We sell toys under our own brand, online only, and parents keep asking for a child's version of the household robot vacuum. We need a toy mini sweeping robot, for ages 3 and up, that drives itself about and really cleans.

1. Volume is 200,000 a year. Factory cost is at most US$6, boxed, with charging lead.
2. It runs on hard floors at 0.15 to 0.25 m/s. It gets away from walls and furniture by itself, with no app and no setting up.
3. One obvious control starts and stops it. That control takes a 50 N thumb.
4. It picks up fluff, hair, paper scraps and crumbs to 1 mm over a path at least 180 mm wide, and dry-wipes fine dust that is left.
5. It holds at least 40 ml of dirt. A child can empty it without tools.
6. The body is at most 200 mm across and 60 mm high. Mass is under 350 g, for postage and for toes.
7. It runs 40 minutes on a charge and recharges from a 5 V USB port within 2 hours. It must not drive off while the lead is in.
8. It meets EN 71-1, including 110 N pressed on its top. The battery is reached only with a tool. A finger or hair that stops a moving part must come to no harm, and a jammed toy must not overheat.
9. It survives a parcel carrier's handling in a single carton, and a 0.85 m drop.
10. Hair and clogging cause most returns in this trade. Whatever gathers them must come off at home with a household screwdriver at most.

The maker is a general toy factory with its own moulding, toolroom, printing, welding and assembly lines. Around it are the usual suppliers of castings, pressings, turned and headed parts, springs, motors, electronics, batteries, textiles and packaging.

## Design

**What the brief turns into**

- Worst load: 110 N from a hand. Over the front wheels, they take all of it.
- Energy: two small motors, 0.9 W to drive and 1.1 W for the fan, for 40 minutes need 2.0 W × 0.67 h = 1.34 Wh.
- The US$6 limit rules out most electronics, so the mechanism must do the steering.

**Escaping from walls without sensors**

1. *A swivelling drive turret steers.* Two driven wheels with bump switches and a processor would also work, but need a second drive motor and gearbox, and a programmed board. Instead, two wheels share one axle in a carrier that can turn endlessly. A vertical shaft drives the axle through 24:14 bevel gears. Running free, the shaft turns the wheels. When the body is blocked, the same torque swings the carrier until the wheels can roll away.
2. *The turret sits 60 mm ahead of centre.* In the middle it would take the place of the cell and the floor slot. Two free 22 mm wheels follow 104 mm behind it.
3. *Friction sets the threshold.* Each newton of drag puts 9 mm × 24/14 = 15.4 N mm on the swivel. A greased 16 mm thrust ring and the tyres' scrub resist it. I estimate straight running up to 0.5 N of drag, against about 0.15 N on a hard floor. This needs testing first.
4. *One motor drives wheels and brushes.* A one-start worm on a 24-tooth wheel, then 11:31, gives 67.6:1. At 7,000 rpm the shaft makes 104 rpm and the 18 mm wheels 177 rpm, or 0.17 m/s. At 40 percent efficiency the shaft gets 0.7 × 67.6 × 0.4 = 19 N mm rated and 2.5 × 67.6 × 0.4 = 68 N mm at stall. Swivelling on the spot takes about 14 N mm, as standing tyres scrub harder than rolling ones. The brushes' 3 N mm each add 2 × 3 × 8.2/17.2 × 31/11 = 8 N mm at this shaft, so a swivel briefly takes the motor past its rating, but far below stall.
5. *Gears mesh acetal on PA6*, since unlike plastics wear less together. They are moulded, and all but the idler pulley are pressed on knurled 2 mm shafts. Apart from the motor's, these are cold-headed C10C steel, the cheap route at this volume.

**Sweeping wide, with fingers about**

6. *Two brushes, 114 mm apart, turn opposite ways.* Their tips reach 44 mm from each spindle, so they sweep about 200 mm. The 26 mm strip between them runs straight to the 58 mm floor slot.
7. *Rubber belts drive them.* Gears would need a train across 55 mm and would not yield. A belt slips when a finger holds the brush. Two equal gears on top of the gearbox reverse one side, so neither belt is crossed.
8. *Each brush hub comes off with one screw*, for hair.

**Lifting dirt and keeping it**

9. *A fan, not a roller.* A roller would also lift grit, but it is another driven shaft that winds up hair. The 40 mm impeller should draw about 1.2 l/s. Through the 44 × 6 mm throat (256 mm²) that is 4.7 m/s. Coarse grit stays on the floor.
10. *The dust chamber is part of the shell.* A drawer adds its own walls and a seal at the duct. Here the chimney is moulded in one with the chamber's floor, and its weir stands 9 mm above the shelf. Up to the weir the chamber holds about 3,700 mm² × 9 mm plus 1,500 mm² × 11.5 mm, some 50 ml. The price is that the child tips out the whole robot.
11. *The lid lifts straight off.* Six wedges centre it and two sprung catches hold it. The catches hang 0.3 mm clear, so they do not pull the lid off its ledge.
12. *The fan stands upright behind the slot.* Motor, impeller, filter and lid stack to 50.2 mm. A ring snaps the felt filter in. Air leaves through nine slots underneath.
13. *A 65 × 42 mm felt pad* trails between the rear wheels on hook tape and peels off.

**A hand on the lid, a thumb on the button**

14. *The body is moulded ABS*, tough and glossy without paint. The gearbox case and cover are acetal, because shafts run in them. Most walls are 1.2 to 1.5 mm.
15. *Ribs and two hollow props lead deck load to the turret's well.* Each prop has 11.3 mm² at its tip, so even one alone carries 110 N at 10 MPa. Four stops on the fan cover back the lid.
16. *A leaning hand bends the axle.* With 110 N on the turret, each wheel takes 55 N at 3.3 mm from its bearing. That is 182 N mm over 0.785 mm³, or 231 MPa, which drawn C10C should carry, as it yields at about 350 MPa. The 1.2 mm ABS half bearings see 55/2.4 = 23 MPa. But a hand over one wheel doubles the bending to 462 MPa and, by leverage, puts 129 N or 54 MPa on the bearing beside it, both past yield: the axle must be 2.5 mm thick (237 MPa) and its bearings wider.
17. *The button is pressed on the latching switch's plunger*, with 0.6 mm all round in the deck, so it should not bind. The board rests on bosses either side of the switch.

**Power and leads**

18. *One protected 14500 lithium-ion cell, 500 mAh*, gives 1.85 Wh. One of 400 mAh, worn to 80 percent, would last only 36 minutes. It lies across the body under a holder that also carries the board.
19. *Both motors return through the charging jack's break contact*, so neither runs with a plug in.
20. *Each motor has its own resettable fuse.* The drive's trips at 0.5 A against 0.64 A stalled, the fan's at 1 A against 1.4 A. The drive's holds 0.25 A, which the motor draws at its rating; straight running takes about half that torque.
21. Four leads plug into the board. The charge plug fits no other socket. Pegs hold the fan and charge leads to the chassis, and no lead crosses a moving joint.

**Making**

- Injection moulding: body and housings, lid, button, turret, cell holder, gears, pulleys, wheels, tyres, hubs, impeller and filter ring. The brush hubs are then drilled for their tufts.
- Cold heading and knurling: two shafts, axle, idler pin.
- Die cutting: filter and pad.
- Circuit board: FR4, from an electronics supplier.
- Bought: two motors of one frame size, their capacitors, cell, switch, jack, connectors, belts, tufts, rear wheel pins, hook tape, 21 tapping screws and the charging lead.

**Assembly**

1. Set the gearbox case in the chassis. Pass the main shaft, with bevel gear and carrier, up through it and press on the main gear.
2. Add the countershaft, motor with worm, cover with idler, and drive pulley.
3. Lay in the loaded axle and screw on the turret cap.
4. Fit brush spindles, hubs, rear wheels and belts.
5. Fit fan motor and housing, then press on the impeller over an anvil through the floor.
6. Fit cell, holder, board, jack and plugs, then the button.
7. Lower the shell and drive six screws from below.
8. Add fan cover, filter, ring, lid and pad.

**Check against the brief**

1. Cost: not costed; it must be quoted, boxed and with lead, before tooling. The single drive motor, the lack of sensors and the unpainted mouldings serve it.
2. Speed: met by calculation except on a nearly empty cell, to be tested. The 0.17 m/s holds at 3.7 V and rated load, which means 0.167/(1 − 19/68) = 0.232 m/s unloaded. Straight running takes only 0.15 × 15.4 + 8 = 10 N mm, so a full cell at 4.2 V gives 0.232 × (4.2/3.7 − 10/68) = 0.23 m/s, and a nearly empty one at 3.0 V gives 0.232 × (3.0/3.7 − 10/68) = 0.15 m/s. That last figure has only 0.06 V to spare for fuse, switch and leads, so the toy may drop just below 0.15 m/s as the cell runs out. The winding must make up for that loss, once measured: up to 7,500 rpm stays under 0.25 m/s. The same motor wound for 9,000 rpm would reach 0.28 m/s on a full cell. The price of the slower winding is less torque at stall and slower brushes, at 139 rpm. Escape: to be tested. The tyres slip at an estimated 0.95 N, which puts 14.6 N mm on the swivel, barely more than the 14 N mm it takes. A narrower track would scrub less, and must be worked out before release. On carpet the turret may swivel constantly, and as that draws about 0.27 A, the drive's fuse, which holds 0.25 A, may in time stop it.
3. Control: one button. 50 N: to be tested.
4. Path: met, about 200 mm. Pick-up and wiping: to be tested. The pad covers only 65 mm of the path; the buyer must accept that, or it must widen.
5. Dirt: met, about 50 ml, no tools. Whether a small child can pull the lid off is to be tested.
6. Size: met, 180 mm body and 50.2 mm high; the soft bristles span about 202 mm. Mass: estimated at 260 to 290 g, to be weighed.
7. Running time: by calculation 1.85/2.0 = 0.93 h, or 55 minutes, with a new cell, and 44 minutes with one worn to 80 percent, which still holds 400 mAh; to be tested. Charging: 500 mAh at 400 mA is 75 minutes plus the taper, to be tested; at 300 mA it would be 100 minutes plus the taper, too near the 2 hours. No driving on charge: met. The charging lead in the box is a stock one, USB-A to a 3.5 × 1.35 mm barrel plug, centre positive.
8. Cell behind screws: met. EN 71-1 as a whole with its 110 N load, the belts' slip and the fuses: to be tested, the load once the axle is changed. The turret stalls against a finger at about 68 × 4.2/3.7/15.5 = 5 N, and spokes guard the impeller; hair in them is to be tested. On a nearly empty cell the stalled drive draws only 0.64 × 3.0/3.7 = 0.52 A, barely enough to trip its fuse, so it must be jammed in that state too; if the fuse holds, the motor needs a thermal cut-out.
9. Parcel and drop: to be tested; the carton has yet to be designed.
10. Cleaning: met with a screwdriver, except for the turret carrier. Brushes need one screw each and the drive axle two; filter and pad need none. The rear wheels are the weak spot: they come out only with the six case screws. The carrier can't come off, as its bevel gear is pressed on: that needs a fixing a screwdriver undoes, since hair can wind round the thrust ring.

One more trade-off: the worm locks the wheels when off, so a child who pushes the toy makes the turret swivel or the tyres skid.

design.py (build123d, millimetres) builds the pieces and their assembly, and ends with product, the parts list, where each made piece names the folder of its shop programs. Its other words: bodies: what moves as one, the first standing still; joins: how the copies of a body hold; joints: a tree, each at 0 in the pose drawn; after: joints that move first; holds_by: the pair that keeps a setting, or hand, or load; stops: copies that meet at the end of a range; couples: gears, screws, belts and cables; rolls: how it runs on the floor; cables: drawn only; order: each copy with the way it comes from, and how far; show: about six seconds of the product at work; comes_out: pulls right out; along: threaded on before the wire is fixed; in_place: wound, tied or threaded where it sits; limbs: a latch, tab or flap that bends as part of its piece; yearly: how many are made in a year; spec: the ratings, loads, sizes and flows of such a product; drives: what moves each axis. Part 1 of 3:

FILE: design.py
"""Toy mini sweeping robot: a bump-and-go drive turret, two belt-driven brushes and a suction fan.

x points forward, y to the robot's left, z up. The shell, lid, chassis and gearbox have their origin on
the floor under the robot's centre, the turret's pieces where the main shaft's axis crosses the axle.
"""
from functools import cache
from math import acos, asin, atan, atan2, cos, degrees, dist, hypot, pi, radians, sin, tan

from build123d import *


# ---- Moulding and fastening
WALL, THIN, RIB = 1.5, 1.2, 1.0
DRAFT, LONG_DRAFT = 1.0, 0.6
SLOPE = tan(radians(DRAFT))
SCREW_D, SCREW_LONG, SCREW_SHORT = 2.3, 8, 6  # pan-head tapping screws
PILOT_D, CLEAR_D, BOSS_D, HEAD_ROOM_D = 1.85, 2.7, 4.8, 5.2
SHAFT_D, RUN_D, HUB_D = 2.0, 2.2, 4.4  # running bores are greased
PRESS_D = 1.98  # grips on a straight knurl, 2.18 over its crests; the shafts are drawn plain
SHOULDER_D = 3  # the shafts' steps, against which the gears are pressed home
GEAR_PLAY = 0.15  # in the bearings that set the gears' centres
LEAD_IN = 0.3
GATE_ROOM = 0.9  # beside a turning face that carries the stub of a gate

# ---- Body
BODY_R = 90
BELLY_Z = 5
BELLY_R = 87
FLOOR_Z = BELLY_Z + WALL
SEAM_Z = 12
BAND_Z = 45.5  # where the rear wall turns into its chamfer
BAND_RISE = 0.4  # slope of that chamfer
RIM_R, RIM_Z = 85, 49
BLEND = 0.6  # on the edges of rim, band, bumper and deck
GROOVE_R, LEDGE_Z = 78.5, 46.5
DISC_R, DECK_EDGE_Z, DECK_TOP_Z = 76.5, 48.5, 49.5
DECK_T = 1.8
BUMPER_IN_R, BUMPER_OUT_R, BUMPER_Z, BUMPER_EDGE_Z = 79.2, 86, 50, 46.5
NOTCH_REAR_X, NOTCH_FRONT_X, NOTCH_Y = 0, 6.5, 85.7
HORN_X = -12.5  # where the deck ends beside the lid
RIM_GAP = 1.5  # between the rear rim and the bumper
RECESS_X, RECESS_LONG, RECESS_WIDE, RECESS_Z = -78.4, 22, 8.6, 44
LIP_H, LIP_PLAY = 2.5, 0.15
CASE_SCREWS = [(x, s * y) for x, y in ((70, 40), (-8, 79.5), (-66, 47)) for s in (1, -1)]
POST_Z = 36
POST_SEAT_Z = POST_Z - WALL
DECK_RIB_X, DECK_RIB_Y, DECK_RIB_Z, PROP_CORE_D = 38, 18.5, 43, 2.6

# ---- Lid and button
LID_X, LID_CORNER_R, LID_GAP = 5.5, 22, 0.3
LID_EDGE_Z, LID_TOP_Z, LID_EDGE_R = 49, 50.2, 1
LID_LIFT = 40
LID_CATCH_X, LID_CATCH_Y = -22, 66
TAB_W, TAB_Z, TAB_PLAY, TAB_LEAD = 4, 43.5, 0.2, 1.6
FRONT_TAB_Y, REAR_TAB_ANGLE = 36, 142
CATCH_W, CATCH_Z, CATCH_TIP_Z, CATCH_TIP_W, CATCH_BEND = 7, 37.5, 35, 3, 4
CATCH_SWING, CATCH_FUNNEL = 3.5, 1  # room behind a catch as the lid tilts, and its slot's chamfer
CATCH_PLAY, CATCH_SLOT_W = 0.3, 2.3  # the catches hang free of their keepers, and the wedges alone centre the lid
KEEPER_Y = LID_CATCH_Y + RIB / 2 + CATCH_PLAY
BEAD, BEAD_W, BEAD_H = 0.6, 3, 2.8
BUTTON_X, BUTTON_LONG, BUTTON_WIDE, BUTTON_R = 21, 27, 17, 4
BUTTON_Z, DISH_Z, DISH_RIM, DISH_ANGLE = 49.4, 48.5, 2, 20
LAMP_X, LAMP_WINDOW_D = BUTTON_X - 5.5, 1.6
BUTTON_PLAY, BUTTON_FLANGE, FLANGE_Z, FRAME_T, FRAME_Z = 0.6, 1.8, 44.6, 2.4, 45.4
BUTTON_GRIP, BUTTON_TIGHT = 3.2, 0.04  # its socket on the switch's plunger
BUTTON_TRAVEL, BUTTON_LATCH = 2, 1.5  # the switch's full stroke, and where it stays while on

# ---- Dust chamber and air path
PAN_X, PAN_R, PAN_Y, PAN_CORNER_R, SHELF_Z = -3, 72.5, 58, 14, 27
SUMP_X, SUMP_LONG, SUMP_Y, SUMP_CORNER_R, SUMP_Z = -20, 32, 41, 6, 15.5
TOWER_X, TOWER_Y, TOWER_CORNER_R, TOWER_Z = -23.5, 31, 26, 42
SLOT_X, SLOT_LONG, SLOT_WIDE = -15, 58, 10
SLOT_LIP_Z, WEIR_Z, BRIDGE_Y = 2.5, 36, 17
# The fan draws about 1.2 litres a second through a clean filter: 4 m/s under the lip and 4.7 m/s up the throat,
# which lifts fluff, hair, paper and crumbs to 1 mm.
THROAT_LONG, THROAT_WIDE, THROAT_Z, DUCT_Z, DUCT_LAP = 44, 6, 8.5, 9.5, 2.5
VENT_X, VENT_LONG, VENT_WIDE, VENT_PITCH, VENTS = -76, 11, 3, 5, 9
FAN_X = -50
IMPELLER_D, TIP_GAP, BLADES, EYE_D = 40, 0.6, 9, 24
FAN_OPENING_D, FAN_COVER_SCREW_Y = 39.5, 27.5
PLENUM_H, SPOKES, GUARD_RING_D, GUARD_CUP_D = 2, 8, 16, 5.8
VOLUTE_R, VOLUTE_GROWTH, OUTLET_X, TONGUE_Y = 21.6, 0.8, -28, 3  # growth each quarter turn
FAN_LEG_Y, FOOT_Z, SLEEVE_H = 17, 14, 5
BLADE_PATH = [(0.55, 0), (0.76, 15), (0.96, 25)]  # share of the radius, degrees of sweep
FILTER_D, FILTER_T, RING_H, RING_W = 40, 1, 1.6, 2  # open polyester fleece, 1.2 m/s at 200 Pa
FILTER_SEAT = THIN - WALL + PLENUM_H  # over the fan cover's underside
RING_PLAY, RING_SQUEEZE, BARB, BARB_W = 0.1, 0.3, 0.5, 3
LID_STOP_D, LID_STOP_R, LID_STOP_Z, LID_STOP_ANGLES = 2.4, 21.8, 48, (25, 65)
GRIP_W, GRIP_SPAN = 4, 47  # the ring's two finger ears
PAD_X, PAD_LONG, PAD_WIDE, PAD_CORNER_R = -46, 65, 42, 2
# The pad hangs by its front edge, 1 mm off the floor. Its free tail droops and trails, and gives way with
# under 0.1 N a mm, so that the rear wheels keep their load
PAD_T, PAD_DROOP = 2, 1.5
TAPE_X, TAPE_Y, TAPE_L, TAPE_W, TAPE_T = -31, 17, 28, 10, 2

# ---- FA-130 motor
MOTOR_D, MOTOR_FLATS, MOTOR_L, MOTOR_SHAFT_L = 20.1, 15.1, 25, 8
NOSE_D, NOSE_L, TAIL_D, TAIL_L = 6.15, 1.7, 10, 2.3
TAIL_SEAT = 0.5  # the fan motor's rear boss is sunk into the floor
TAG_PITCH, TAG_L, TAG_BACK = 8, 3, 23  # solder tags
TAG_W, TAG_T = 2, 0.3
ARMATURE_D, ARMATURE_FRONT, ARMATURE_BACK = 12, 3, 21  # behind the front face
FAN_MOTOR_Z = FLOOR_Z - TAIL_SEAT + TAIL_L + MOTOR_L
IMPELLER_Z = FAN_MOTOR_Z + NOSE_L + 0.4
IMPELLER_H, IMPELLER_BORE = TOWER_Z - WALL - TIP_GAP - IMPELLER_Z, FAN_MOTOR_Z + MOTOR_SHAFT_L - IMPELLER_Z
BORE_FLOOR = 0.8  # of the blind bores in which shafts bottom

# ---- Turret
TURRET_X, WELL_D = 60, 42
WELL_Z, ROOF_T = 19.5, 2
ROOF_Z = WELL_Z + ROOF_T
TYRE_D, TYRE_W, TYRE_RIDGE, RIM_D, TRACK = 18, 4.4, 0.4, 14, 25.4
TYRE_STRETCH = 0.025
WHEEL_HUB, AXLE_COLLAR_L = 2.5, 1.5  # half of a drive wheel's hub
AXLE_Z, AXLE_L = TYRE_D / 2, TRACK + 2 * (WHEEL_HUB - BORE_FLOOR)
CARRIER_R, CARRIER_Y, CARRIER_H, CARRIER_SCREW_X = 15.5, 10, 8.4, 10.5
NECK_D, NECK_Z, BUSH_D, BUSH_FOOT_Z, BUSH_Z = 6, 26.4, 9, 17.8, 26.6  # the neck runs in a bush of the gearbox
CAP_T, SPIGOT_H, THRUST_RING_D, END_PLAY = 2.2, 0.8, 16, 0.35

# ---- Gears: the motor turns 39 times for one turn of the wheels
MODULE, PRESSURE_ANGLE, THINNING = 0.5, 20, 0.06
WORM_PITCH_D, WORM_TURNS, WORM_LEAD = 5, 6, pi * MODULE  # one start
WHEEL_TEETH, PINION_TEETH, MAIN_TEETH, PULLEY_TEETH = 24, 11, 31, 21
CROWN_TEETH, BEVEL_TEETH, SHIFT, MAIN_ADDENDUM = 24, 14, 0.35, 1.1
GEAR_W, CLUSTER_Z, MAIN_GEAR_Z, TOP_GEAR_Z = 3, 24.7, 25.2, 35.8
MAIN_WEB_Z = BUSH_Z + END_PLAY
CENTRES = MODULE * (PINION_TEETH + MAIN_TEETH) / 2
COUNTER_ANGLE = 30
COUNTER_X = TURRET_X - CENTRES * cos(radians(COUNTER_ANGLE))
COUNTER_Y = CENTRES * sin(radians(COUNTER_ANGLE))
WORM_X = COUNTER_X - (MODULE * WHEEL_TEETH + WORM_PITCH_D) / 2
WORM_Z, MOTOR_FACE_Y, WORM_GAP = 30.5, 13.5, 2
CLUSTER_TOP_Z = 2 * WORM_Z - CLUSTER_Z - GEAR_W - 1
MAIN_SHAFT_Z, MAIN_SHAFT_L, COUNTER_SHAFT_Z, COUNTER_SHAFT_L = 11.2, 24, 21.7, 21
CROWN_TOE, CROWN_BACK, BEVEL_TOE, BEVEL_BACK = 2.2, 5.4, 3.9, 6.9  # from the cones' apex
CROWN_HUB = CARRIER_H - THIN - 0.1
GEARBOX_HALF, GEARBOX_FOOT_Z, GEARBOX_TOP_Z = 10.5, 21.7, 35.4
EAR_T, EAR_SIZE, EAR_CORNER_R = 1.3, 8, 3
GEARBOX_EARS = [(50, -13.6), (TURRET_X + 13.6, 0), (36, 43)]
EAR_PILOT_Z = ROOF_Z + 0.5
IDLER_PIN_L, IDLER_HEAD_D, IDLER_HEAD_H = 13, 3.8, 0.8

# ---- Brushes and belts
BRUSH_X, BRUSH_Y = 32, 57
BRUSH_WELL_D, BRUSH_WELL_TOP_D, BRUSH_WELL_Z = 41, 34, 11.5
BRUSH_HUB_D, BRUSH_HUB_Z, BRUSH_HUB_TOP_Z = 28, 1.8, 9
TUFTS, TUFT_R, TUFT_SPREAD, BRUSH_ANGLE = 6, 44, 12, 29
TUFT_D, TUFT_DEPTH, TUFT_Z, TUFT_DIP = 2.4, 5, 4.2, 9
SPINDLE_D, SPINDLE_Z, SPINDLE_END_D, SPINDLE_FLATS, SPINDLE_PLAY = 6.6, 5.3, 5.8, 4.8, 0.25
HUB_SEAT_Z, SHOULDER_Z, SPINDLE_BOSS_Z = 3.9, 11.1, 38.6
BELT_Z, BELT_T, SMALL_PULLEY_D, LARGE_PULLEY_D, FLANGE = 41, 1.2, 7, 16, 1.2
PIP_D, PIP_Z = 7, BELT_Z + 2.6  # backs a spindle while its hub is off
IDLER_PIN_Z = BELT_Z + 2 - IDLER_PIN_L

# ---- Rear wheels
REAR_X, REAR_Y = -44, 50.5
REAR_D, REAR_W, REAR_PIN_L = 22, 8, 24
REAR_Z = REAR_D / 2
ARCH_LONG, ARCH_WIDE, ARCH_Z = 26, 11, 23
PIN_SLOT_Y = 9  # each way from the wheel's middle
PIN_LAP = 0.2
PIN_BORE_D, PIN_BLOCK_W, PIN_BLOCK_Z, PIN_END_PLAY = 2.1, 4.8, 13.6, 0.3

# ---- Cell, board and sockets
CELL_X, CELL_Z, CELL_D, CELL_L, CELL_PLAY = 19, 14.8, 14.5, 52, 0.5  # protected 14500 at its largest
TUNNEL_Z = CELL_Z + CELL_D / 2 + 0.15
CRADLE_Y, CRADLE_Z, HOLDER_Y, HOLDER_FOOT = 14, 11.8, 17, 12
STOP_W, BRACE_L = 8, 4.5
BOARD_X, BOARD_Z, BOARD_LONG, BOARD_WIDE, BOARD_T = 18, 29.8, 62, 24, 1.2
BOARD_SCREW_Y, BOARD_CORNER_R = 13, 2
DOWEL_D, DOWEL_HOLE_D, DOWEL_X = 1.8, 1.9, 5.2
BOARD_TOP_Z = BOARD_Z + BOARD_T
SWITCH_W, SWITCH_H, PLUNGER_W, PLUNGER_H = 8.5, 8.5, 3, 5.5
SWITCH_PINS = [(x, y) for x in (-2.7, 2.7) for y in (-2.5, 0, 2.5)]
LEAD_HOLE_D, LEG_W, LEG_L = 1.0, 0.5, 3.2
SERIES = {"PH": (2, 4.5, 6, 8), "XH": (2.5, 5.75, 7, 9.8)}  # JST pitch, width, height of header and of plug
# Place, series and poles from pin 1 on. The charge lead's plug fits no other socket
SOCKETS = {"charge": (12.5, 26, "XH", ("plus", "minus", "break")), "cell": (23.5, -26, "PH", ("plus", "minus", "thermistor")),
           "drive": (23.5, 26, "PH", ("plus", "minus")), "fan": (12.5, -26, "PH", ("plus", "minus"))}
POLE_PITCH = SERIES["PH"][0]
JACK_ANGLE, JACK_FACE_R = 104, 86.3
JACK_W, JACK_L, JACK_NOSE_D, JACK_NOSE_L = 7, 11, 5.6, 3.2
JACK_BORE_D, JACK_PIN_D, JACK_DEPTH = 3.7, 1.3, 9  # for a 3.5 x 1.35 barrel plug
WIRE_D, WIRE_PITCH, PEG_D, PEG_H = 1.1, 1.2, 1.8, 5
WIRE_CLIPS = [(-22, -37), (-6, -37), (2, 44), (-14, 62)]  # two for the fan lead, two for the charge lead

UP = (Align.CENTER, Align.CENTER, Align.MIN)
CUT = Mode.SUBTRACT
SIDES = (1, -1)
BRUSHES = [(BRUSH_X, s * BRUSH_Y) for s in SIDES]
REAR_WHEELS = [(REAR_X, s * REAR_Y) for s in SIDES]
REAR_PLACES = [Pos(x, y) * Rot(0, 0, 90 - 90 * s) for (x, y), s in zip(REAR_WHEELS, SIDES)]  # y points outboard
PROPS = [(TURRET_X, s * DECK_RIB_Y) for s in SIDES]
FAN_LEGS = [(FAN_X, s * FAN_LEG_Y) for s in SIDES]
FAN_COVER_SCREWS = [(FAN_X, s * FAN_COVER_SCREW_Y) for s in SIDES]
HOLDER_FEET = [(CELL_X + s * HOLDER_FOOT, 0) for s in SIDES]
BOARD_SCREWS = [(CELL_X, s * BOARD_SCREW_Y) for s in SIDES]
BOARD_DOWELS = [(CELL_X - s * DOWEL_X, s * BOARD_SCREW_Y) for s in SIDES]
CARRIER_SCREWS = [(s * CARRIER_SCREW_X, 0) for s in SIDES]
MAIN_AT, COUNTER_AT, IDLER_AT = (TURRET_X, 0), (COUNTER_X, COUNTER_Y), (COUNTER_X, -COUNTER_Y)
CENTRE = [(0, 0)]
JACK_PLACE = Rot(0, 0, JACK_ANGLE) * Pos(JACK_FACE_R, 0, SEAM_Z)


# ======== Features that many pieces share
def drafted(sketch, z0, z1, angle=DRAFT):
    """The sketch at z0, drawn up or down to z1 and narrowing on the way."""
    way = 1 if z1 > z0 else -1
    with BuildPart() as prism:
        extrude(Pos(0, 0, z0) * sketch, abs(z1 - z0), dir=(0, 0, way))
        draft(prism.faces().sort_by(Axis.Z)[1:-1], Plane((0, 0, z0), z_dir=(0, 0, way)), angle)
    return prism.part


def turned(*points):
    """A closed profile of (radius, z) or (radius, z, blend) revolved about z."""
    with BuildPart() as solid:
        with BuildSketch(Plane.XZ) as profile:
            Polygon(*[p[:2] for p in points], align=None)
            for r, z, blend in (p for p in points if len(p) == 3 and p[2]):
                fillet(profile.vertices().sort_by_distance((r, z, 0))[0], blend)
        revolve(axis=Axis.Z)
    return solid.part


def lofted(*levels):
    """A body with straight sides through (sketch, z)."""
    with BuildPart() as solid:
        loft([Pos(0, 0, z) * sketch for sketch, z in levels], ruled=True)
    return solid.part


def oblong(long_x, long_y, corner, x=0, y=0):
    with BuildSketch() as outline:
        with Locations((x, y)):
            RectangleRounded(long_x, long_y, corner)
    return outline.sketch


def posts(places, d, root_z, tip_z, mode=Mode.ADD, angle=DRAFT):
    """Round bosses or cored holes, d across at the tip and wider toward the root."""
    root_r = d / 2 + abs(tip_z - root_z) * tan(radians(angle))
    with Locations(*[(x, y, min(root_z, tip_z)) for x, y in places]):
        radii = (root_r, d / 2) if tip_z > root_z else (d / 2, root_r)
        Cone(*radii, abs(tip_z - root_z), align=UP, mode=mode)


def holes(places, d, mouth_z, end_z, lead_in=0, angle=0):
    """Holes with a chamfer at the mouth; an angle narrows them toward the end."""
    way, end_r = (1 if end_z > mouth_z else -1), d / 2 - abs(end_z - mouth_z) * tan(radians(angle))
    mouth = [(d / 2 + lead_in, mouth_z), (d / 2, mouth_z + way * lead_in)] if lead_in else [(d / 2, mouth_z)]
    pin = turned((0, mouth_z), *mouth, (end_r, end_z), (0, end_z))
    with Locations(*places):
        add(pin, mode=CUT)


def pilots(places, mouth_z, end_z):
    """Cored holes for tapping screws."""
    holes(places, PILOT_D, mouth_z, end_z, LEAD_IN, LONG_DRAFT)


def wall_r(z):
    return BODY_R - (z - SEAM_Z) * SLOPE


def dome(edge_r, edge_z, top_z, foot_z, blend=0):
    """A disc with a drafted edge and a spherical top."""
    rise = top_z - edge_z
    with BuildPart() as disc:
        with BuildSketch(Plane.XZ) as profile:
            with BuildLine():
                Polyline((0, top_z), (0, foot_z), (edge_r + (edge_z - foot_z) * SLOPE, foot_z), (edge_r, edge_z))
                RadiusArc((0, top_z), (edge_r, edge_z), (edge_r**2 + rise**2) / (2 * rise))
            make_face()
            if blend:
                fillet(profile.vertices().sort_by_distance((edge_r, edge_z, 0))[0], blend)
        revolve(axis=Axis.Z)
    return disc.part


def segment(radius, front_x, half_y, corner):
    """The part of a disc behind front_x and within half_y of the centre line, with round corners."""
    with BuildSketch() as outline:
        Circle(radius)
        with Locations((front_x, 0)):
            Rectangle(2 * radius, 2 * half_y, align=(Align.MAX, Align.CENTER), mode=Mode.INTERSECT)
        fillet(outline.vertices().filter_by(lambda v: abs(v.Y) > 1), corner)
    return outline.sketch


def motor_outline(grow=0):
    """Cross-section of an FA-130 can, flats facing x."""
    with BuildSketch() as outline:
        Circle(MOTOR_D / 2 + grow)
        Rectangle(MOTOR_FLATS + 2 * grow, 2 * MOTOR_D, mode=Mode.INTERSECT)
    return outline.sketch


# ======== Shell, lid and button
def lid_outline(grow=0):
    return segment(DISC_R + grow, LID_X + grow, BODY_R, LID_CORNER_R + grow)


def pan_outline(grow=0):
    return segment(PAN_R + grow, PAN_X + grow, PAN_Y + grow, PAN_CORNER_R + grow)


def tower_outline(grow=0):
    length = 2 * TOWER_Y + TOWER_CORNER_R
    return oblong(length + 2 * grow, 2 * (TOWER_Y + grow), TOWER_CORNER_R + grow, TOWER_X - length / 2)


def slot_outline(grow=0, long=SLOT_LONG, wide=SLOT_WIDE):
    with BuildSketch() as outline:
        with Locations((SLOT_X, 0)):
            SlotOverall(long + 2 * grow, wide + 2 * grow, rotation=90)
    return outline.sketch


def throat_outline(grow=0):
    return slot_outline(grow, THROAT_LONG, THROAT_WIDE)


def button_outline(grow=0, x=0):
    return oblong(BUTTON_WIDE + 2 * grow, BUTTON_LONG + 2 * grow, BUTTON_R + grow, x)


def half_ring(profile, end_x, way):
    """The part of a revolved band in front of (way 1) or behind (-1) a drafted end face."""
    with BuildPart() as band:
        add(turned(*profile))
        split(bisect_by=Plane((end_x, 0, SEAM_Z), z_dir=(way, 0, -SLOPE)), keep=Keep.TOP)
    return band.part


def dust_chamber(w):
    """The room under the lid: a wide pan and a sump, round the fan tower and the bridge from it to the chimney."""
    with BuildPart() as room:
        add(drafted(pan_outline(w), LEDGE_Z + 1, SHELF_Z - w))
        add(drafted(oblong(SUMP_LONG + 2 * w, 2 * (SUMP_Y + w), SUMP_CORNER_R + w, SUMP_X), SHELF_Z + 1, SUMP_Z - w))
        add(drafted(tower_outline((TOWER_Z - FLOOR_Z) * SLOPE - w), FLOOR_Z, TOWER_Z - w), mode=CUT)
        add(drafted(oblong(BRIDGE_Y, 2 * (BRIDGE_Y - w), 1, SLOT_X - BRIDGE_Y / 2), FLOOR_Z, WEIR_Z - 1 - w), mode=CUT)
    return room.part


def chimney(grow, foot_z=DUCT_Z):
    return drafted(throat_outline(0.15 + grow), foot_z, WEIR_Z, LONG_DRAFT)


def catch_slots():
    """Long enough behind for the catches to swing out as the lid is tilted, and chamfered to take in their tips."""
    with BuildPart() as slots:
        for s in SIDES:
            slot, mouth = (oblong(CATCH_W + 0.6 + CATCH_SWING + 2 * grow, CATCH_SLOT_W + 2 * grow, 0.2 + grow,
                                  LID_CATCH_X - CATCH_SWING / 2, s * (KEEPER_Y - CATCH_SLOT_W / 2)) for grow in (0, CATCH_FUNNEL))
            add(lofted((slot, LEDGE_Z - WALL), (slot, LEDGE_Z - CATCH_FUNNEL), (mouth, LEDGE_Z)))
    return slots.part


@cache
def shell_form(w):
    """The shell as a full body, w inside its skin."""
    foot_z, heel_r, deck, blend = SEAM_Z - w, (GROOVE_R + RIM_R) / 2, w * DECK_T / WALL, 0 if w else BLEND
    with BuildPart() as form:
        # Drum with the flat rim and the groove, then the domed deck
        add(turned((0, foot_z), (RIM_R - w + (RIM_Z - SEAM_Z) * SLOPE, foot_z), (RIM_R - w, RIM_Z - w, blend),
                   (GROOVE_R + w, RIM_Z - w, blend), (GROOVE_R + w - 0.1, LEDGE_Z - w), (0, LEDGE_Z - w)))
        with BuildPart():
            add(dome(DISC_R - w, DECK_EDGE_Z - deck, DECK_TOP_Z - deck, LEDGE_Z - w, blend))
            add(drafted(lid_outline(LID_GAP + w), DECK_TOP_Z + 1, LEDGE_Z - w), mode=CUT)
            with Locations((HORN_X + 5 * w, 0, 0)):  # blunt ends to the deck's horns
                Box(BODY_R, 2 * BODY_R, 2 * BODY_R, align=(Align.MAX, Align.CENTER, Align.CENTER), mode=CUT)
        # Chamfered rear band and raised front bumper, with a notch between them on each side
        band_r, band_z = wall_r(BAND_Z) - w, BAND_Z - 0.7 * w
        add(half_ring([(heel_r, foot_z), (wall_r(foot_z) - w, foot_z), (band_r, band_z, blend),
                       (heel_r, band_z + (band_r - heel_r) * BAND_RISE)], NOTCH_REAR_X - w, -1))
        add(half_ring([(heel_r, foot_z), (wall_r(foot_z) - w, foot_z), (wall_r(BUMPER_EDGE_Z) - w, BUMPER_EDGE_Z - 0.4 * w, 3 * blend),
                       (BUMPER_OUT_R - 0.5 * w, BUMPER_Z - 0.3 - w, 3 * blend), (BUMPER_IN_R + w + 0.1, BUMPER_Z - w, blend),
                       (BUMPER_IN_R + w, RIM_Z - 1 - w)], NOTCH_FRONT_X + w, 1))
        add(dust_chamber(w), mode=CUT)
        add(drafted(button_outline(DISH_RIM + w, BUTTON_X), DECK_TOP_Z + 0.2, DISH_Z - w, DISH_ANGLE), mode=CUT)
        # Finger recess behind the lid
        with BuildSketch(Plane((RECESS_X, 0, RIM_Z + 0.2))):
            Ellipse(RECESS_WIDE / 2 + w, RECESS_LONG / 2 + w)
        with BuildSketch(Plane((RECESS_X + 1, 0, RECESS_Z - w))):
            Ellipse(RECESS_WIDE / 4 + w, RECESS_LONG / 3 + w)
        loft(mode=CUT)
    return form.part


@cache
def make_shell():
    ceiling_z, reach, crest_z = LEDGE_Z - WALL, BEAD + CATCH_PLAY + 0.05, CATCH_Z + BEAD + 0.1
    foot_z, top_z = crest_z - reach, CATCH_Z + BEAD_H
    bead = [(0.2, foot_z), (0.2, top_z), (0, top_z), (-reach, crest_z + 0.2), (-reach, crest_z), (0, foot_z)]
    with BuildPart() as shell:
        add(shell_form(0))
        add(shell_form(WALL), mode=CUT)
        with Locations(*[(NOTCH_FRONT_X + 0.6, s * (GROOVE_R + RIM_R) / 2, RIM_Z - 0.6) for s in SIDES]):
            Box(RIM_GAP, 10, 5, align=(Align.MAX, Align.CENTER, Align.MIN), mode=CUT)
        # A frame stiffens the deck round the button's opening; it traps the button but does not guide it
        add(drafted(button_outline(BUTTON_PLAY + FRAME_T, BUTTON_X), DISH_Z - 0.3, FRAME_Z))
        add(drafted(button_outline(BUTTON_PLAY + 0.05, BUTTON_X), FRAME_Z, DECK_TOP_Z), mode=CUT)
        # Ribs and two props lead a load on the deck to the turret's well; a pip stands over each brush spindle
        with BuildPart():
            for x, y in PROPS:
                add(drafted(oblong(DISC_R - PAN_X - 3.2, RIB + 0.1, 0.3, (DISC_R + PAN_X) / 2 - 0.8, y), DECK_TOP_Z, DECK_RIB_Z, LONG_DRAFT))
            for x in (DECK_RIB_X, TURRET_X):
                add(drafted(oblong(RIB + 0.1, 2 * DECK_RIB_Y, 0.3, x), DECK_TOP_Z, DECK_RIB_Z, LONG_DRAFT))
            posts(PROPS, PROP_CORE_D + 2 * RIB, DECK_TOP_Z, POST_Z, angle=LONG_DRAFT)
            posts(BRUSHES, PIP_D, DECK_TOP_Z, PIP_Z)
            holes(PROPS, PROP_CORE_D, POST_Z, DECK_TOP_Z, angle=LONG_DRAFT)
            holes(BRUSHES, PIP_D - 2 * RIB, PIP_Z, DECK_TOP_Z, angle=DRAFT)
            add(shell_form(WALL / 2), mode=Mode.INTERSECT)
        # A finger behind each rear wheel's pin shuts it in
        for s in SIDES:
            finger_y = s * (REAR_Y - REAR_PIN_L / 2 - PIN_END_PLAY - WALL / 2)
            add(drafted(oblong(PIN_BLOCK_W + 1, WALL, 0.3, REAR_X, finger_y), SHELF_Z - WALL, REAR_Z - WALL, LONG_DRAFT))
        # Bosses for the chassis and the fan cover
        with BuildPart():
            posts(CASE_SCREWS, BOSS_D, RIM_Z, POST_Z, angle=LONG_DRAFT)
            posts(FAN_COVER_SCREWS, BOSS_D, TOWER_Z, TOWER_Z - SCREW_SHORT)
            add(shell_form(WALL / 2), mode=Mode.INTERSECT)
        pilots(CASE_SCREWS, POST_Z, RIM_Z - 1.7)
        pilots(FAN_COVER_SCREWS, TOWER_Z, TOWER_Z - SCREW_SHORT + 0.7)
        # The chimney is one with the chamber's floor and the bridge; its foot stands in the socket of the chassis's duct
        add(chimney(THIN, SUMP_Z - WALL))
        add(drafted(throat_outline(THIN + 0.1), SUMP_Z - WALL, DUCT_Z, LONG_DRAFT))
        add(drafted(oblong(WALL, 2 * BRIDGE_Y - WALL, 0.3, SLOT_X - THROAT_WIDE / 2 - 0.85), WEIR_Z - 2, SUMP_Z - WALL, LONG_DRAFT))
        add(chimney(0), mode=CUT)
        # Openings for the fan cover and the lid's catches
        holes([(FAN_X, 0)], FAN_OPENING_D, TOWER_Z, TOWER_Z - WALL, LEAD_IN)
        add(catch_slots(), mode=CUT)
        # Keepers for the lid's catches: each bead has a long ramp to shut the lid and a 45 degree one to open it
        for s in SIDES:
            add(drafted(oblong(CATCH_W + 1, THIN, 0.3, LID_CATCH_X, s * (KEEPER_Y + THIN / 2)), ceiling_z, foot_z, LONG_DRAFT))
            with BuildSketch(Plane.YZ.offset(LID_CATCH_X)):
                Polygon(*[(s * (KEEPER_Y + y), z) for y, z in bead[::s]], align=None)
            extrude(amount=BEAD_W / 2, both=True)
        # Half of the charging socket's hole, and a rib that holds the socket down
        with BuildPart():
            add(Rot(0, 0, JACK_ANGLE) * drafted(oblong(7, 1.6, 0.5, JACK_FACE_R - 1), RIM_Z, SEAM_Z + JACK_W / 2, LONG_DRAFT))
            add(shell_form(WALL / 2), mode=Mode.INTERSECT)
        with Locations(JACK_PLACE):
            Cylinder(JACK_NOSE_D / 2 + 0.1, 10, rotation=(0, 90, 0), mode=CUT)
    return shell.part


@cache
def lid_form(w):
    with BuildPart() as form:
        add(drafted(lid_outline(-w), LEDGE_Z - w, LID_TOP_Z + 1))
        add(dome(DISC_R + 0.5, LID_EDGE_Z - w, LID_TOP_Z - w, LEDGE_Z - w), mode=Mode.INTERSECT)
        if not w:
            fillet(form.faces().filter_by(GeomType.SPHERE)[0].outer_wire().edges(), LID_EDGE_R)
    return form.part


def lid_tab():
    """A wedge that centres the lid in the dust chamber, whose wall lies at x = 0."""
    with BuildPart() as tab:
        add(drafted(oblong(TAB_W + RIB, RIB + 0.1, 0.3, (RIB - TAB_W) / 2), LID_TOP_Z, TAB_Z, LONG_DRAFT))
        with BuildSketch(Plane.XZ):
            Polygon((-TAB_PLAY - TAB_LEAD, TAB_Z), (TAB_W, TAB_Z), (TAB_W, LEDGE_Z + 0.2), (-TAB_PLAY, LEDGE_Z + 0.2),
                    (-TAB_PLAY - 0.02, LEDGE_Z - 0.3), align=None)
        extrude(amount=RIB, both=True, mode=CUT)
    return tab.part


def lid_catch():
    """A springy blade with an eye and a pointed tip; y points outward."""
    heel_z = CATCH_Z - 0.7
    with BuildPart() as catch:
        add(drafted(oblong(CATCH_W, RIB + 0.2, 0.3, 0, -0.05), LID_TOP_Z, CATCH_TIP_Z, LONG_DRAFT))
        with BuildSketch(Plane.XZ):
            Polygon((-CATCH_TIP_W / 2, CATCH_TIP_Z), (CATCH_TIP_W / 2, CATCH_TIP_Z), (CATCH_W / 2, heel_z), (CATCH_W, LID_TOP_Z),
                    (-CATCH_W, LID_TOP_Z), (-CATCH_W / 2, heel_z), align=None)
        extrude(amount=RIB, both=True, mode=Mode.INTERSECT)
        with BuildSketch(Plane.YZ):
            Polygon((0, CATCH_TIP_Z), (RIB, CATCH_TIP_Z), (RIB, CATCH_TIP_Z + 3), align=None)
        extrude(amount=CATCH_W, both=True, mode=CUT)
        with Locations((0, 0, CATCH_Z + 0.05)):
            Box(BEAD_W + 0.6, 2 * RIB, BEAD_H + 0.2, align=UP, mode=CUT)
    return catch.part


@cache
def make_lid():
    tabs = [place for s in SIDES for place in (Pos(PAN_X, s * FRONT_TAB_Y), Pos(LID_CATCH_X, s * PAN_Y) * Rot(0, 0, s * 90),
                                               Rot(0, 0, s * REAR_TAB_ANGLE) * Pos(PAN_R, 0))]
    with BuildPart() as lid:
        add(lid_form(0))
        add(lid_form(WALL), mode=CUT)
        with BuildPart():
            # A rib seals on the ledge all round the dust chamber, inside the catches' slots and the finger recess
            add(drafted(pan_outline(0.2 + THIN), LID_TOP_Z, LEDGE_Z))
            add(drafted(pan_outline(0.3), LEDGE_Z, LID_TOP_Z), mode=CUT)
            with Locations(*tabs):
                add(lid_tab())
            # The catches' eyes snap over the shell's beads
            with Locations(*[Pos(LID_CATCH_X, s * LID_CATCH_Y) * Rot(0, 0, 90 - 90 * s) for s in SIDES]):
                add(lid_catch())
            add(dome(DISC_R, LID_EDGE_Z - WALL / 2, LID_TOP_Z - WALL / 2, CATCH_TIP_Z - 1), mode=Mode.INTERSECT)
    return lid.part


def make_button():
    """Origin at the top of its flange."""
    top, seat, bore = BUTTON_Z - FLANGE_Z, BOARD_TOP_Z + SWITCH_H + PLUNGER_H - FLANGE_Z, PLUNGER_W - BUTTON_TIGHT
    mouth = seat - BUTTON_GRIP
    with BuildPart() as button:
        add(drafted(button_outline(), 0, top))
        fillet(button.edges().group_by(Axis.Z)[-1], 0.8)
        extrude(button_outline(BUTTON_FLANGE), -THIN)
        add(drafted(button_outline(-THIN), -THIN, top - THIN), mode=CUT)
        # A dimple over the charge lamp, which glows through it
        holes([(LAMP_X - BUTTON_X, 0)], LAMP_WINDOW_D, top, top - 0.3, angle=30)
        # The socket is pressed home on the switch's plunger, which alone locates and guides the button
        add(drafted(oblong(PLUNGER_W + 2 * THIN, PLUNGER_W + 2 * THIN, 1), top - THIN, mouth))
        with BuildSketch(Plane.XY.offset(mouth)):
            Rectangle(bore, bore)
        extrude(amount=BUTTON_GRIP, mode=CUT)
        add(drafted(oblong(bore + 2 * LEAD_IN, bore + 2 * LEAD_IN, LEAD_IN + 0.1), mouth, mouth + LEAD_IN + 0.05, 45), mode=CUT)
        holes(CENTRE, PLUNGER_W - 0.6, seat, top - THIN, angle=DRAFT)
    return button.part


# ======== Chassis
def dish(w, top_z):
    """The chassis's pan as a full body, w inside its skin."""
    lean = (BODY_R - BELLY_R) / (SEAM_Z - BELLY_Z)
    if not w:
        return turned((0, BELLY_Z), (BELLY_R, BELLY_Z), (BODY_R - 2 * SLOPE, SEAM_Z - 2), (BODY_R, SEAM_Z), (0, SEAM_Z))
    neck_r = BODY_R - w * (WALL + LIP_PLAY + THIN) / WALL
    return turned((0, BELLY_Z + w), (BELLY_R - w * (1 - lean), BELLY_Z + w), (neck_r, SEAM_Z - 2),
                  (neck_r + (top_z - SEAM_Z + 2) * SLOPE, top_z), (0, top_z))


def notch(w, side):
    width, depth = NOTCH_FRONT_X - NOTCH_REAR_X, 10
    return oblong(width + 2 * w, depth + 2 * w, 0.3 + w, NOTCH_REAR_X + width / 2, side * (NOTCH_Y + depth / 2))


@cache
def chassis_hollows(w):
    """What is sunk into the underside, grown by w: wells, wheel arches and the screw posts."""
    z0, thin = BELLY_Z + w / 2, w * THIN / WALL
    with BuildPart() as hollows:
        posts([MAIN_AT], WELL_D - 0.5 + 2 * w, z0, WELL_Z + w * ROOF_T / WALL)
        with Locations(*[(x, y, z0) for x, y in BRUSHES]):
            Cone(BRUSH_WELL_D / 2 + 0.85 * w, BRUSH_WELL_TOP_D / 2 + 0.6 * w, BRUSH_WELL_Z + w - z0, align=UP)
        posts(CASE_SCREWS, HEAD_ROOM_D + 2 * thin, z0, POST_SEAT_Z + w, angle=LONG_DRAFT)
        posts(GEARBOX_EARS[2:], BOSS_D - 2 * THIN + 2 * thin, BRUSH_WELL_Z, EAR_PILOT_Z - WALL + w, angle=LONG_DRAFT)
        for x, y in REAR_WHEELS:
            with BuildPart():
                add(drafted(oblong(ARCH_LONG + 2 * thin, ARCH_WIDE + 2 * thin, 1 + thin, x, y), z0, ARCH_Z + thin))
                with BuildSketch(Plane.XZ.offset(-y)):
                    with Locations((x, REAR_Z)):
                        RectangleRounded(ARCH_LONG + 1 + 2 * thin, 2 * (ARCH_Z - REAR_Z + thin) - 0.2, 7 + thin)
                extrude(amount=ARCH_WIDE, both=True, mode=Mode.INTERSECT)
    return hollows.part


def pin_slot(mouth_z, y0, y1):
    """Half of the bore for a rear wheel's pin, open upward or downward."""
    r = PIN_BORE_D / 2
    flare = abs(mouth_z - REAR_Z) * 3 * SLOPE
    with BuildPart() as slot:
        with BuildSketch(Plane.XZ.offset(-y1)):
            with Locations((0, REAR_Z)):
                Circle(r)
            corners = [(-r - flare, mouth_z), (r + flare, mouth_z), (r, REAR_Z), (-r, REAR_Z)]
            Polygon(*corners[::1 if mouth_z < REAR_Z else -1], align=None)
        extrude(amount=y1 - y0)
    return slot.part


def intake(grow):
    """The floor slot, which funnels into the throat."""
    return lofted((slot_outline(grow), SLOT_LIP_Z), (slot_outline(grow - 0.05), SLOT_LIP_Z + 1 + grow),
                  (throat_outline(grow + 0.05), THROAT_Z + grow / 2), (throat_outline(grow), DUCT_Z))


def spindle_d(z):
    return SPINDLE_D + 2 * (z - SHOULDER_Z) * tan(radians(LONG_DRAFT))


@cache
def make_chassis():
    lip_r, lip_z = BODY_R - WALL - LIP_PLAY, SEAM_Z + LIP_H
    brush_roof_z = BRUSH_WELL_Z + WALL
    with BuildPart() as chassis:
        # Pan with a lip that centres the shell, and the two notches
        add(dish(0, SEAM_Z))
        with BuildPart():
            posts(CENTRE, 2 * (lip_r - LIP_H * SLOPE), SEAM_Z, lip_z)
            for s in SIDES:
                extrude(Pos(0, 0, SEAM_Z) * notch(WALL + 0.3, s), LIP_H, mode=CUT)
        with BuildPart(mode=CUT):
            add(dish(WALL, lip_z))
            for s in SIDES:
                add(drafted(notch(WALL, s), BELLY_Z, SEAM_Z), mode=CUT)
        for s in SIDES:
            add(drafted(notch(0.1, s), BELLY_Z, lip_z), mode=CUT)
        add(chassis_hollows(WALL))
        # Intake duct with its lip, and a flared socket for the shell's chimney
        with BuildPart():
            add(intake(THIN))
            split(bisect_by=Plane.XY.offset(FLOOR_Z), keep=Keep.TOP)
        add(drafted(slot_outline(THIN + 0.15), BELLY_Z, SLOT_LIP_Z))
        add(drafted(throat_outline(2 * THIN + 0.6), FLOOR_Z, DUCT_Z + DUCT_LAP))
        add(drafted(throat_outline(THIN + 0.7), DUCT_Z + DUCT_LAP, DUCT_Z, 11), mode=CUT)
        add(intake(0), mode=CUT)
        # Props for the deck, blocks for the rear wheels' pins, and bearings for the brush spindles
        posts(PROPS, PROP_CORE_D + 2 * RIB, ROOF_Z, POST_Z, angle=LONG_DRAFT)
        holes(PROPS, PROP_CORE_D, POST_Z, ROOF_Z, angle=LONG_DRAFT)
        with Locations(*REAR_PLACES):
            add(drafted(oblong(PIN_BLOCK_W, REAR_PIN_L + WALL, 0.3, 0, WALL / 2), FLOOR_Z, PIN_BLOCK_Z))
        posts(BRUSHES, spindle_d(SPINDLE_BOSS_Z) + SPINDLE_PLAY + 2 * RIB, brush_roof_z, SPINDLE_BOSS_Z, angle=LONG_DRAFT)
        # Screw bosses for the gearbox, the fan housing and the cell holder
        posts(GEARBOX_EARS[:2], BOSS_D, ROOF_Z, WORM_Z - EAR_T)
        posts(GEARBOX_EARS[2:], BOSS_D, brush_roof_z - 1, WORM_Z - EAR_T, angle=LONG_DRAFT)
        posts(FAN_LEGS + HOLDER_FEET, BOSS_D, FLOOR_Z, FOOT_Z)
        # Socket for the fan motor, open at the front flat for its leads
        with BuildPart():
            add(Pos(FAN_X, 0) * drafted(motor_outline(0.2 + THIN), FLOOR_Z, FOOT_Z))
            add(Pos(FAN_X, 0) * drafted(motor_outline(0.2), FOOT_Z, FLOOR_Z), mode=CUT)
            add(drafted(oblong(MOTOR_D, TAG_PITCH + 3.5, 0.5, FAN_X + MOTOR_D / 2), FOOT_Z, FLOOR_Z), mode=CUT)
        holes([(FAN_X, 0)], TAIL_D + 0.3, FLOOR_Z, FLOOR_Z - TAIL_SEAT)
        holes([(FAN_X, 0)], CLEAR_D, BELLY_Z, FLOOR_Z)  # for the anvil under its shaft, as the impeller is pressed on
        # Cradle and braced end stops for the cell
        with BuildPart():
            for s in SIDES:
                add(drafted(oblong(CELL_D, THIN, 0.3, CELL_X, s * CRADLE_Y), FLOOR_Z, CRADLE_Z))
            with Locations((CELL_X, 0, CELL_Z)):
                Cylinder(CELL_D / 2, CELL_L, rotation=(90, 0, 0), mode=CUT)
        for s in SIDES:
            stop_y = s * (CELL_L / 2 + CELL_PLAY + THIN / 2)
            add(drafted(oblong(STOP_W, THIN, 0.3, CELL_X, stop_y), FLOOR_Z, CRADLE_Z))
            add(drafted(oblong(THIN, BRACE_L, 0.3, CELL_X, stop_y + s * BRACE_L / 2), FLOOR_Z, CRADLE_Z - 0.3))
        # Pocket for the charging socket, and pairs of pegs between which the leads are wedged
        with BuildPart():
            pocket_x = JACK_FACE_R - JACK_L / 2
            add(Rot(0, 0, JACK_ANGLE) * drafted(oblong(JACK_L + 2, JACK_W + 2.7, 0.5, pocket_x - 0.4), FLOOR_Z - 0.5, SEAM_Z - 1))
            add(Rot(0, 0, JACK_ANGLE) * drafted(oblong(JACK_L + 2.3, JACK_W + 0.3, 0.1, pocket_x + 1), SEAM_Z - 1, FLOOR_Z - 0.5), mode=CUT)
            add(Rot(0, 0, JACK_ANGLE) * drafted(oblong(JACK_L + 1, THIN, 0.3, pocket_x - 0.5), FLOOR_Z - 0.5, SEAM_Z - JACK_W / 2))
        fan_half, charge_half = ((PEG_D + len(SOCKETS[lead][3]) * WIRE_PITCH) / 2 for lead in ("fan", "charge"))
        pegs = [(x + s * charge_half, y) if y > 0 else (x, y + s * fan_half) for x, y in WIRE_CLIPS for s in SIDES]
        posts(pegs, PEG_D, FLOOR_Z, FLOOR_Z + PEG_H)
        # Everything that is cored from below or bored through
        add(chassis_hollows(0), mode=CUT)
        # A rear wheel's pin is pushed in from inboard: the chassis rests on its middle and passes under both its ends
        with Locations(*REAR_PLACES):
            add(pin_slot(BELLY_Z, -PIN_SLOT_Y - PIN_LAP, PIN_SLOT_Y + PIN_LAP), mode=CUT)
            add(pin_slot(PIN_BLOCK_Z, PIN_SLOT_Y - PIN_LAP, REAR_PIN_L / 2), mode=CUT)
            add(pin_slot(PIN_BLOCK_Z, -REAR_PIN_L / 2, PIN_LAP - PIN_SLOT_Y), mode=CUT)
        holes(CASE_SCREWS, CLEAR_D, POST_Z, POST_SEAT_Z)
        holes([MAIN_AT], BUSH_D + 0.15, ROOF_Z, WELL_Z, LEAD_IN)
        posts(BRUSHES, spindle_d(BRUSH_WELL_Z) + SPINDLE_PLAY, SPINDLE_BOSS_Z, BRUSH_WELL_Z, CUT, LONG_DRAFT)
        pilots(GEARBOX_EARS, WORM_Z - EAR_T, EAR_PILOT_Z)
        pilots(FAN_LEGS + HOLDER_FEET, FOOT_Z, FLOOR_Z)
        with BuildSketch(Plane((VENT_X, 0, BELLY_Z))):
            with GridLocations(0, VENT_PITCH, 1, VENTS):
                SlotOverall(VENT_LONG, VENT_WIDE)
        extrude(amount=WALL, mode=CUT)
        with Locations(JACK_PLACE):
            Cylinder(JACK_NOSE_D / 2 + 0.1, 10, rotation=(0, 90, 0), mode=CUT)
            Box(5, JACK_NOSE_D + 0.2, LIP_H, align=UP, mode=CUT)
    return chassis.part


# ======== Gears
def toothed(teeth, flank):
    """A gear's outline with a tooth on the x axis; flank lists (radius, half angle) from root to tip."""
    def at(r, angle):
        return r * cos(angle), r * sin(angle)

    (root_r, root_a), (tip_r, _), pitch = flank[0], flank[-1], 2 * pi / teeth
    with BuildSketch() as outline:
        with BuildLine():
            for k in range(teeth):
                rise, fall = ([at(r, k * pitch + way * a) for r, a in flank] for way in (-1, 1))
                for side in (rise, fall):
                    if len(side) == 4:
                        Line(*side[:2])
                    if len(side) <= 4:
                        ThreePointArc(*side[-3:])
                    else:
                        Spline(*side)
                ThreePointArc(rise[-1], at(tip_r, k * pitch), fall[-1])
                ThreePointArc(fall[0], at(root_r, (k + 0.5) * pitch), at(root_r, (k + 1) * pitch - root_a))
        make_face()
    return outline.sketch


def flank_points(root, base, tip, half_angle):
    """Three points of an involute, and a radial foot where the root lies well under the base circle."""
    if base - root < 0.05 * (tip - root):
        return [(r, half_angle(max(r, base))) for r in (root, (root + tip) / 2, tip)]
    return [(root, half_angle(base))] + [(r, half_angle(r)) for r in (base, (base + tip) / 2, tip)]


def spur_outline(teeth, shift=0, addendum=1):
    alpha, pitch_r = radians(PRESSURE_ANGLE), MODULE * teeth / 2
    base_r = pitch_r * cos(alpha)
    half = (MODULE * (pi / 2 + 2 * shift * tan(alpha)) - THINNING) / (2 * pitch_r)

    def half_angle(r):
        return half + tan(alpha) - alpha - tan(acos(base_r / r)) + acos(base_r / r)

    return toothed(teeth, flank_points(pitch_r + MODULE * (shift - 1.25), base_r, pitch_r + MODULE * (shift + addendum), half_angle))


def bevel_outline(teeth, mate, height):
    """Section of a straight bevel gear (spherical involute) at that height over its apex."""
    cone = atan(teeth / mate)
    base, module = asin(sin(cone) * cos(radians(PRESSURE_ANGLE))), 2 / hypot(teeth, mate)

    def unwound(polar):
        return acos(min(cos(polar) / cos(base), 1)) / sin(base) - acos(min(tan(base) / tan(polar), 1))

    def half_angle(polar):
        return (pi / 2 - 1.5 * THINNING / MODULE) / teeth + unwound(cone) - unwound(polar)

    flank = flank_points(cone - 1.25 * module, base, cone + 0.95 * module, half_angle)
    return Pos(0, 0, height) * toothed(teeth, [(height * tan(polar), a) for polar, a in flank])


def gear_pocket(outer_r, mouth_z, floor_z):
    """A ring cored out between hub and rim."""
    return turned((HUB_D / 2, mouth_z), (outer_r, mouth_z), (outer_r - 0.05, floor_z), (HUB_D / 2 + 0.05, floor_z))


def bevel_gear(teeth, mate, toe, back, hub_end, bore):
    """Origin at the apex of its pitch cone; bore: the end at which the shaft goes in, and the other."""
    with BuildPart() as gear:
        loft([bevel_outline(teeth, mate, toe), bevel_outline(teeth, mate, back)], ruled=True)
        Cylinder(MODULE * (teeth / 2 + cos(atan(teeth / mate))), back, align=UP, mode=Mode.INTERSECT)
        posts(CENTRE, HUB_D, back, hub_end)
        holes(CENTRE, PRESS_D, *bore, LEAD_IN)
    return gear.part


def make_crown_gear():
    return bevel_gear(CROWN_TEETH, BEVEL_TEETH, CROWN_TOE, CROWN_BACK, CROWN_HUB, (CROWN_HUB, CROWN_TOE))


def make_axle_gear():
    hub_end = CARRIER_Y - THIN - GATE_ROOM
    return bevel_gear(BEVEL_TEETH, CROWN_TEETH, BEVEL_TOE, BEVEL_BACK, hub_end, (BEVEL_TOE, hub_end))


def make_main_gear():
    """Cupped over the turret's bush."""
    web = MAIN_WEB_Z - MAIN_GEAR_Z
    with BuildPart() as gear:
        extrude(spur_outline(MAIN_TEETH, -SHIFT, MAIN_ADDENDUM), GEAR_W)
        holes(CENTRE, BUSH_D + 2, 0, web, angle=DRAFT)
        posts(CENTRE, HUB_D - 0.2, GEAR_W, 2 * GEAR_W)
        holes(CENTRE, PRESS_D, web, 2 * GEAR_W, LEAD_IN)
    return gear.part


def make_worm_wheel():
    """The worm wheel on top of its pinion."""
    pinion_w, top = GEAR_W + 1, CLUSTER_TOP_Z - CLUSTER_Z
    with BuildPart() as gear:
        extrude(spur_outline(PINION_TEETH, SHIFT), pinion_w)
        extrude(Pos(0, 0, pinion_w) * spur_outline(WHEEL_TEETH), top - pinion_w)
        add(gear_pocket(MODULE * WHEEL_TEETH / 2 - 1.8, top, pinion_w + WALL), mode=CUT)
        holes(CENTRE, PRESS_D, top, 0, LEAD_IN)
    return gear.part

def make_worm():
    """One right-hand start; its thread lies on the x axis at z = 0."""
    def half_angle(r):
        width = WORM_LEAD / 2 - THINNING - (2 * r - WORM_PITCH_D) * tan(radians(PRESSURE_ANGLE))
        return pi * width / WORM_LEAD

    radii = [WORM_PITCH_D / 2 + MODULE * (k * 2.2 / 8 - 1.2) for k in range(9)]
    section = toothed(1, [(r, half_angle(r)) for r in radii]).face()
    one_turn = Solid.extrude_linear_with_rotation(section, (0, 0, 0), (0, 0, WORM_LEAD), 360)
    with BuildPart() as worm:
        with Locations(*[(0, 0, k * WORM_LEAD) for k in range(WORM_TURNS)]):
            add(one_turn)
        # Both ends are chamfered to below the root
        end_r, over_r, length = radii[0] - 0.05, radii[-1] + 0.2, WORM_TURNS * WORM_LEAD
        add(turned((0, 0), (end_r, 0), (over_r, 1.4), (over_r, length - 1.4), (end_r, length), (0, length)), mode=Mode.INTERSECT)
        holes(CENTRE, PRESS_D, 0, MOTOR_SHAFT_L - WORM_GAP, LEAD_IN)  # the motor's shaft bottoms in it
    return worm.part


def grooved(root_d, z):
    """Profile of a pulley's rim from bottom to top, its groove's middle at z."""
    root_r, half = root_d / 2, BELT_T / 2 + 0.1
    return [(root_r + FLANGE, z - half - 1.1), (root_r + FLANGE, z - half - 0.25), (root_r, z - half),
            (root_r, z + half), (root_r + FLANGE, z + half + 0.25), (root_r + FLANGE, z + half + 1.1)]


def geared_pulley(bore_d):
    rim = grooved(SMALL_PULLEY_D, BELT_Z - TOP_GEAR_Z)
    with BuildPart() as pulley:
        extrude(spur_outline(PULLEY_TEETH), GEAR_W)
        add(turned((0, GEAR_W), (rim[0][0] - 0.3, GEAR_W), (rim[0][0] - 0.3, rim[0][1]), *rim, (0, rim[-1][1])))
        add(gear_pocket(SMALL_PULLEY_D / 2, 0, GEAR_W - 0.5), mode=CUT)
        holes(CENTRE, bore_d, 0, rim[-1][1], LEAD_IN)
    return pulley.part


def make_drive_pulley():
    return geared_pulley(PRESS_D)


def make_idler_pulley():
    return geared_pulley(RUN_D)


# ======== Shafts: knurled where a gear or wheel is pressed on, up to a shoulder or the floor of its bore
def shaft_profile(length, *shoulders):
    r, step = SHAFT_D / 2, []
    if shoulders:
        (z0, z1), root = shoulders, LEAD_IN / 2
        step = [(r, z0 - root), (r + root, z0), (SHOULDER_D / 2, z0), (SHOULDER_D / 2, z1), (r + root, z1), (r, z1 + root)]
    return [(0, 0), (r - LEAD_IN, 0), (r, LEAD_IN), *step, (r, length - LEAD_IN), (r - LEAD_IN, length), (0, length)]


def main_shaft_profile():
    return shaft_profile(MAIN_SHAFT_L, AXLE_Z + CROWN_HUB - MAIN_SHAFT_Z, MAIN_WEB_Z - MAIN_SHAFT_Z)


def countershaft_profile():
    return shaft_profile(COUNTER_SHAFT_L, CLUSTER_TOP_Z - COUNTER_SHAFT_Z, TOP_GEAR_Z - COUNTER_SHAFT_Z)


def axle_profile():
    return shaft_profile(AXLE_L, AXLE_L / 2 + BEVEL_TOE - AXLE_COLLAR_L, AXLE_L / 2 + BEVEL_TOE)


def idler_pin_profile():
    top = IDLER_PIN_L + IDLER_HEAD_H
    return shaft_profile(IDLER_PIN_L)[:3] + [(SHAFT_D / 2, IDLER_PIN_L), (IDLER_HEAD_D / 2, IDLER_PIN_L),
                                             (IDLER_HEAD_D / 2, top - LEAD_IN), (IDLER_HEAD_D / 2 - LEAD_IN, top), (0, top)]


def make_main_shaft():
    return turned(*main_shaft_profile())


def make_countershaft():
    return turned(*countershaft_profile())


def make_axle():
    return turned(*axle_profile())


def make_idler_pin():
    return turned(*idler_pin_profile())


# ======== Gearbox
def rounded(*corners):
    """A polygon through (x, y, corner radius)."""
    with BuildSketch() as outline:
        Polygon(*[c[:2] for c in corners], align=None)
        for x, y, r in corners:
            fillet(outline.vertices().sort_by_distance((x, y, 0))[0], r)
    return outline.sketch


def gear_room(grow):
    rear, front = WORM_X - WORM_PITCH_D / 2 - 1 - grow, TURRET_X + GEARBOX_HALF - THIN + grow
    right, left = THIN - GEARBOX_HALF - grow, MOTOR_FACE_Y - 0.2 - THIN + grow
    return rounded((rear, right, 5 + grow), (front, right, 7 + grow), (front, left, 7 + grow), (rear, left, 0.4 + grow))


def motor_bay(grow):
    return oblong(MOTOR_D + 0.3 + 2 * grow, MOTOR_L + 0.4 + 2 * grow, 0.4 + grow, WORM_X, MOTOR_FACE_Y + MOTOR_L / 2)


def motor_seats():
    """Seats for the two bearing bosses of an FA-130 motor."""
    with BuildPart() as seats:
        for y, d, length in ((MOTOR_FACE_Y, NOSE_D, NOSE_L), (MOTOR_FACE_Y + MOTOR_L, TAIL_D, TAIL_L)):
            with Locations((WORM_X, y, WORM_Z)):
                Cylinder(d / 2 + 0.03, 2 * (length + 0.4), rotation=(90, 0, 0))
    return seats.part


def gearbox_half(gear_z, motor_z):
    """Half of the gearbox, from the motor's axis out to those two heights."""
    way = 1 if gear_z > WORM_Z else -1
    with BuildPart() as half:
        add(drafted(gear_room(THIN), WORM_Z, gear_z))
        add(drafted(motor_bay(THIN), WORM_Z, motor_z))
        for x, y in GEARBOX_EARS:
            add(drafted(oblong(EAR_SIZE, EAR_SIZE, EAR_CORNER_R, x, y), WORM_Z, WORM_Z + way * EAR_T))
        add(drafted(gear_room(0), WORM_Z, gear_z - way * THIN), mode=CUT)
        add(drafted(motor_bay(0), WORM_Z, motor_z - way * THIN), mode=CUT)
        holes(GEARBOX_EARS, CLEAR_D, WORM_Z, WORM_Z + way * EAR_T)
        add(motor_seats(), mode=CUT)
    return half.part


def neck_d(z):
    return NECK_D + 2 * (NECK_Z - z) * tan(radians(LONG_DRAFT))


def make_gearbox_case():
    with BuildPart() as case:
        add(gearbox_half(GEARBOX_FOOT_Z, GEARBOX_FOOT_Z))
        posts([COUNTER_AT], HUB_D, GEARBOX_FOOT_Z + THIN, CLUSTER_Z - 0.2)
        holes([COUNTER_AT], SHAFT_D + GEAR_PLAY, CLUSTER_Z - 0.2, GEARBOX_FOOT_Z, LEAD_IN)
        # The turret's bush, which also pilots the case in the chassis
        posts([MAIN_AT], BUSH_D - 0.1, GEARBOX_FOOT_Z, BUSH_FOOT_Z)
        posts([MAIN_AT], BUSH_D - 0.1, GEARBOX_FOOT_Z + THIN, BUSH_Z)
        holes([MAIN_AT], neck_d(BUSH_FOOT_Z) + GEAR_PLAY, BUSH_FOOT_Z, BUSH_Z, LEAD_IN, LONG_DRAFT)
        # Window for the motor's solder tags
        extrude(Pos(0, 0, GEARBOX_FOOT_Z) * oblong(TAG_PITCH + 3, 5, 0.5, WORM_X, MOTOR_FACE_Y + TAG_BACK - 0.5), THIN, mode=CUT)
    return case.part
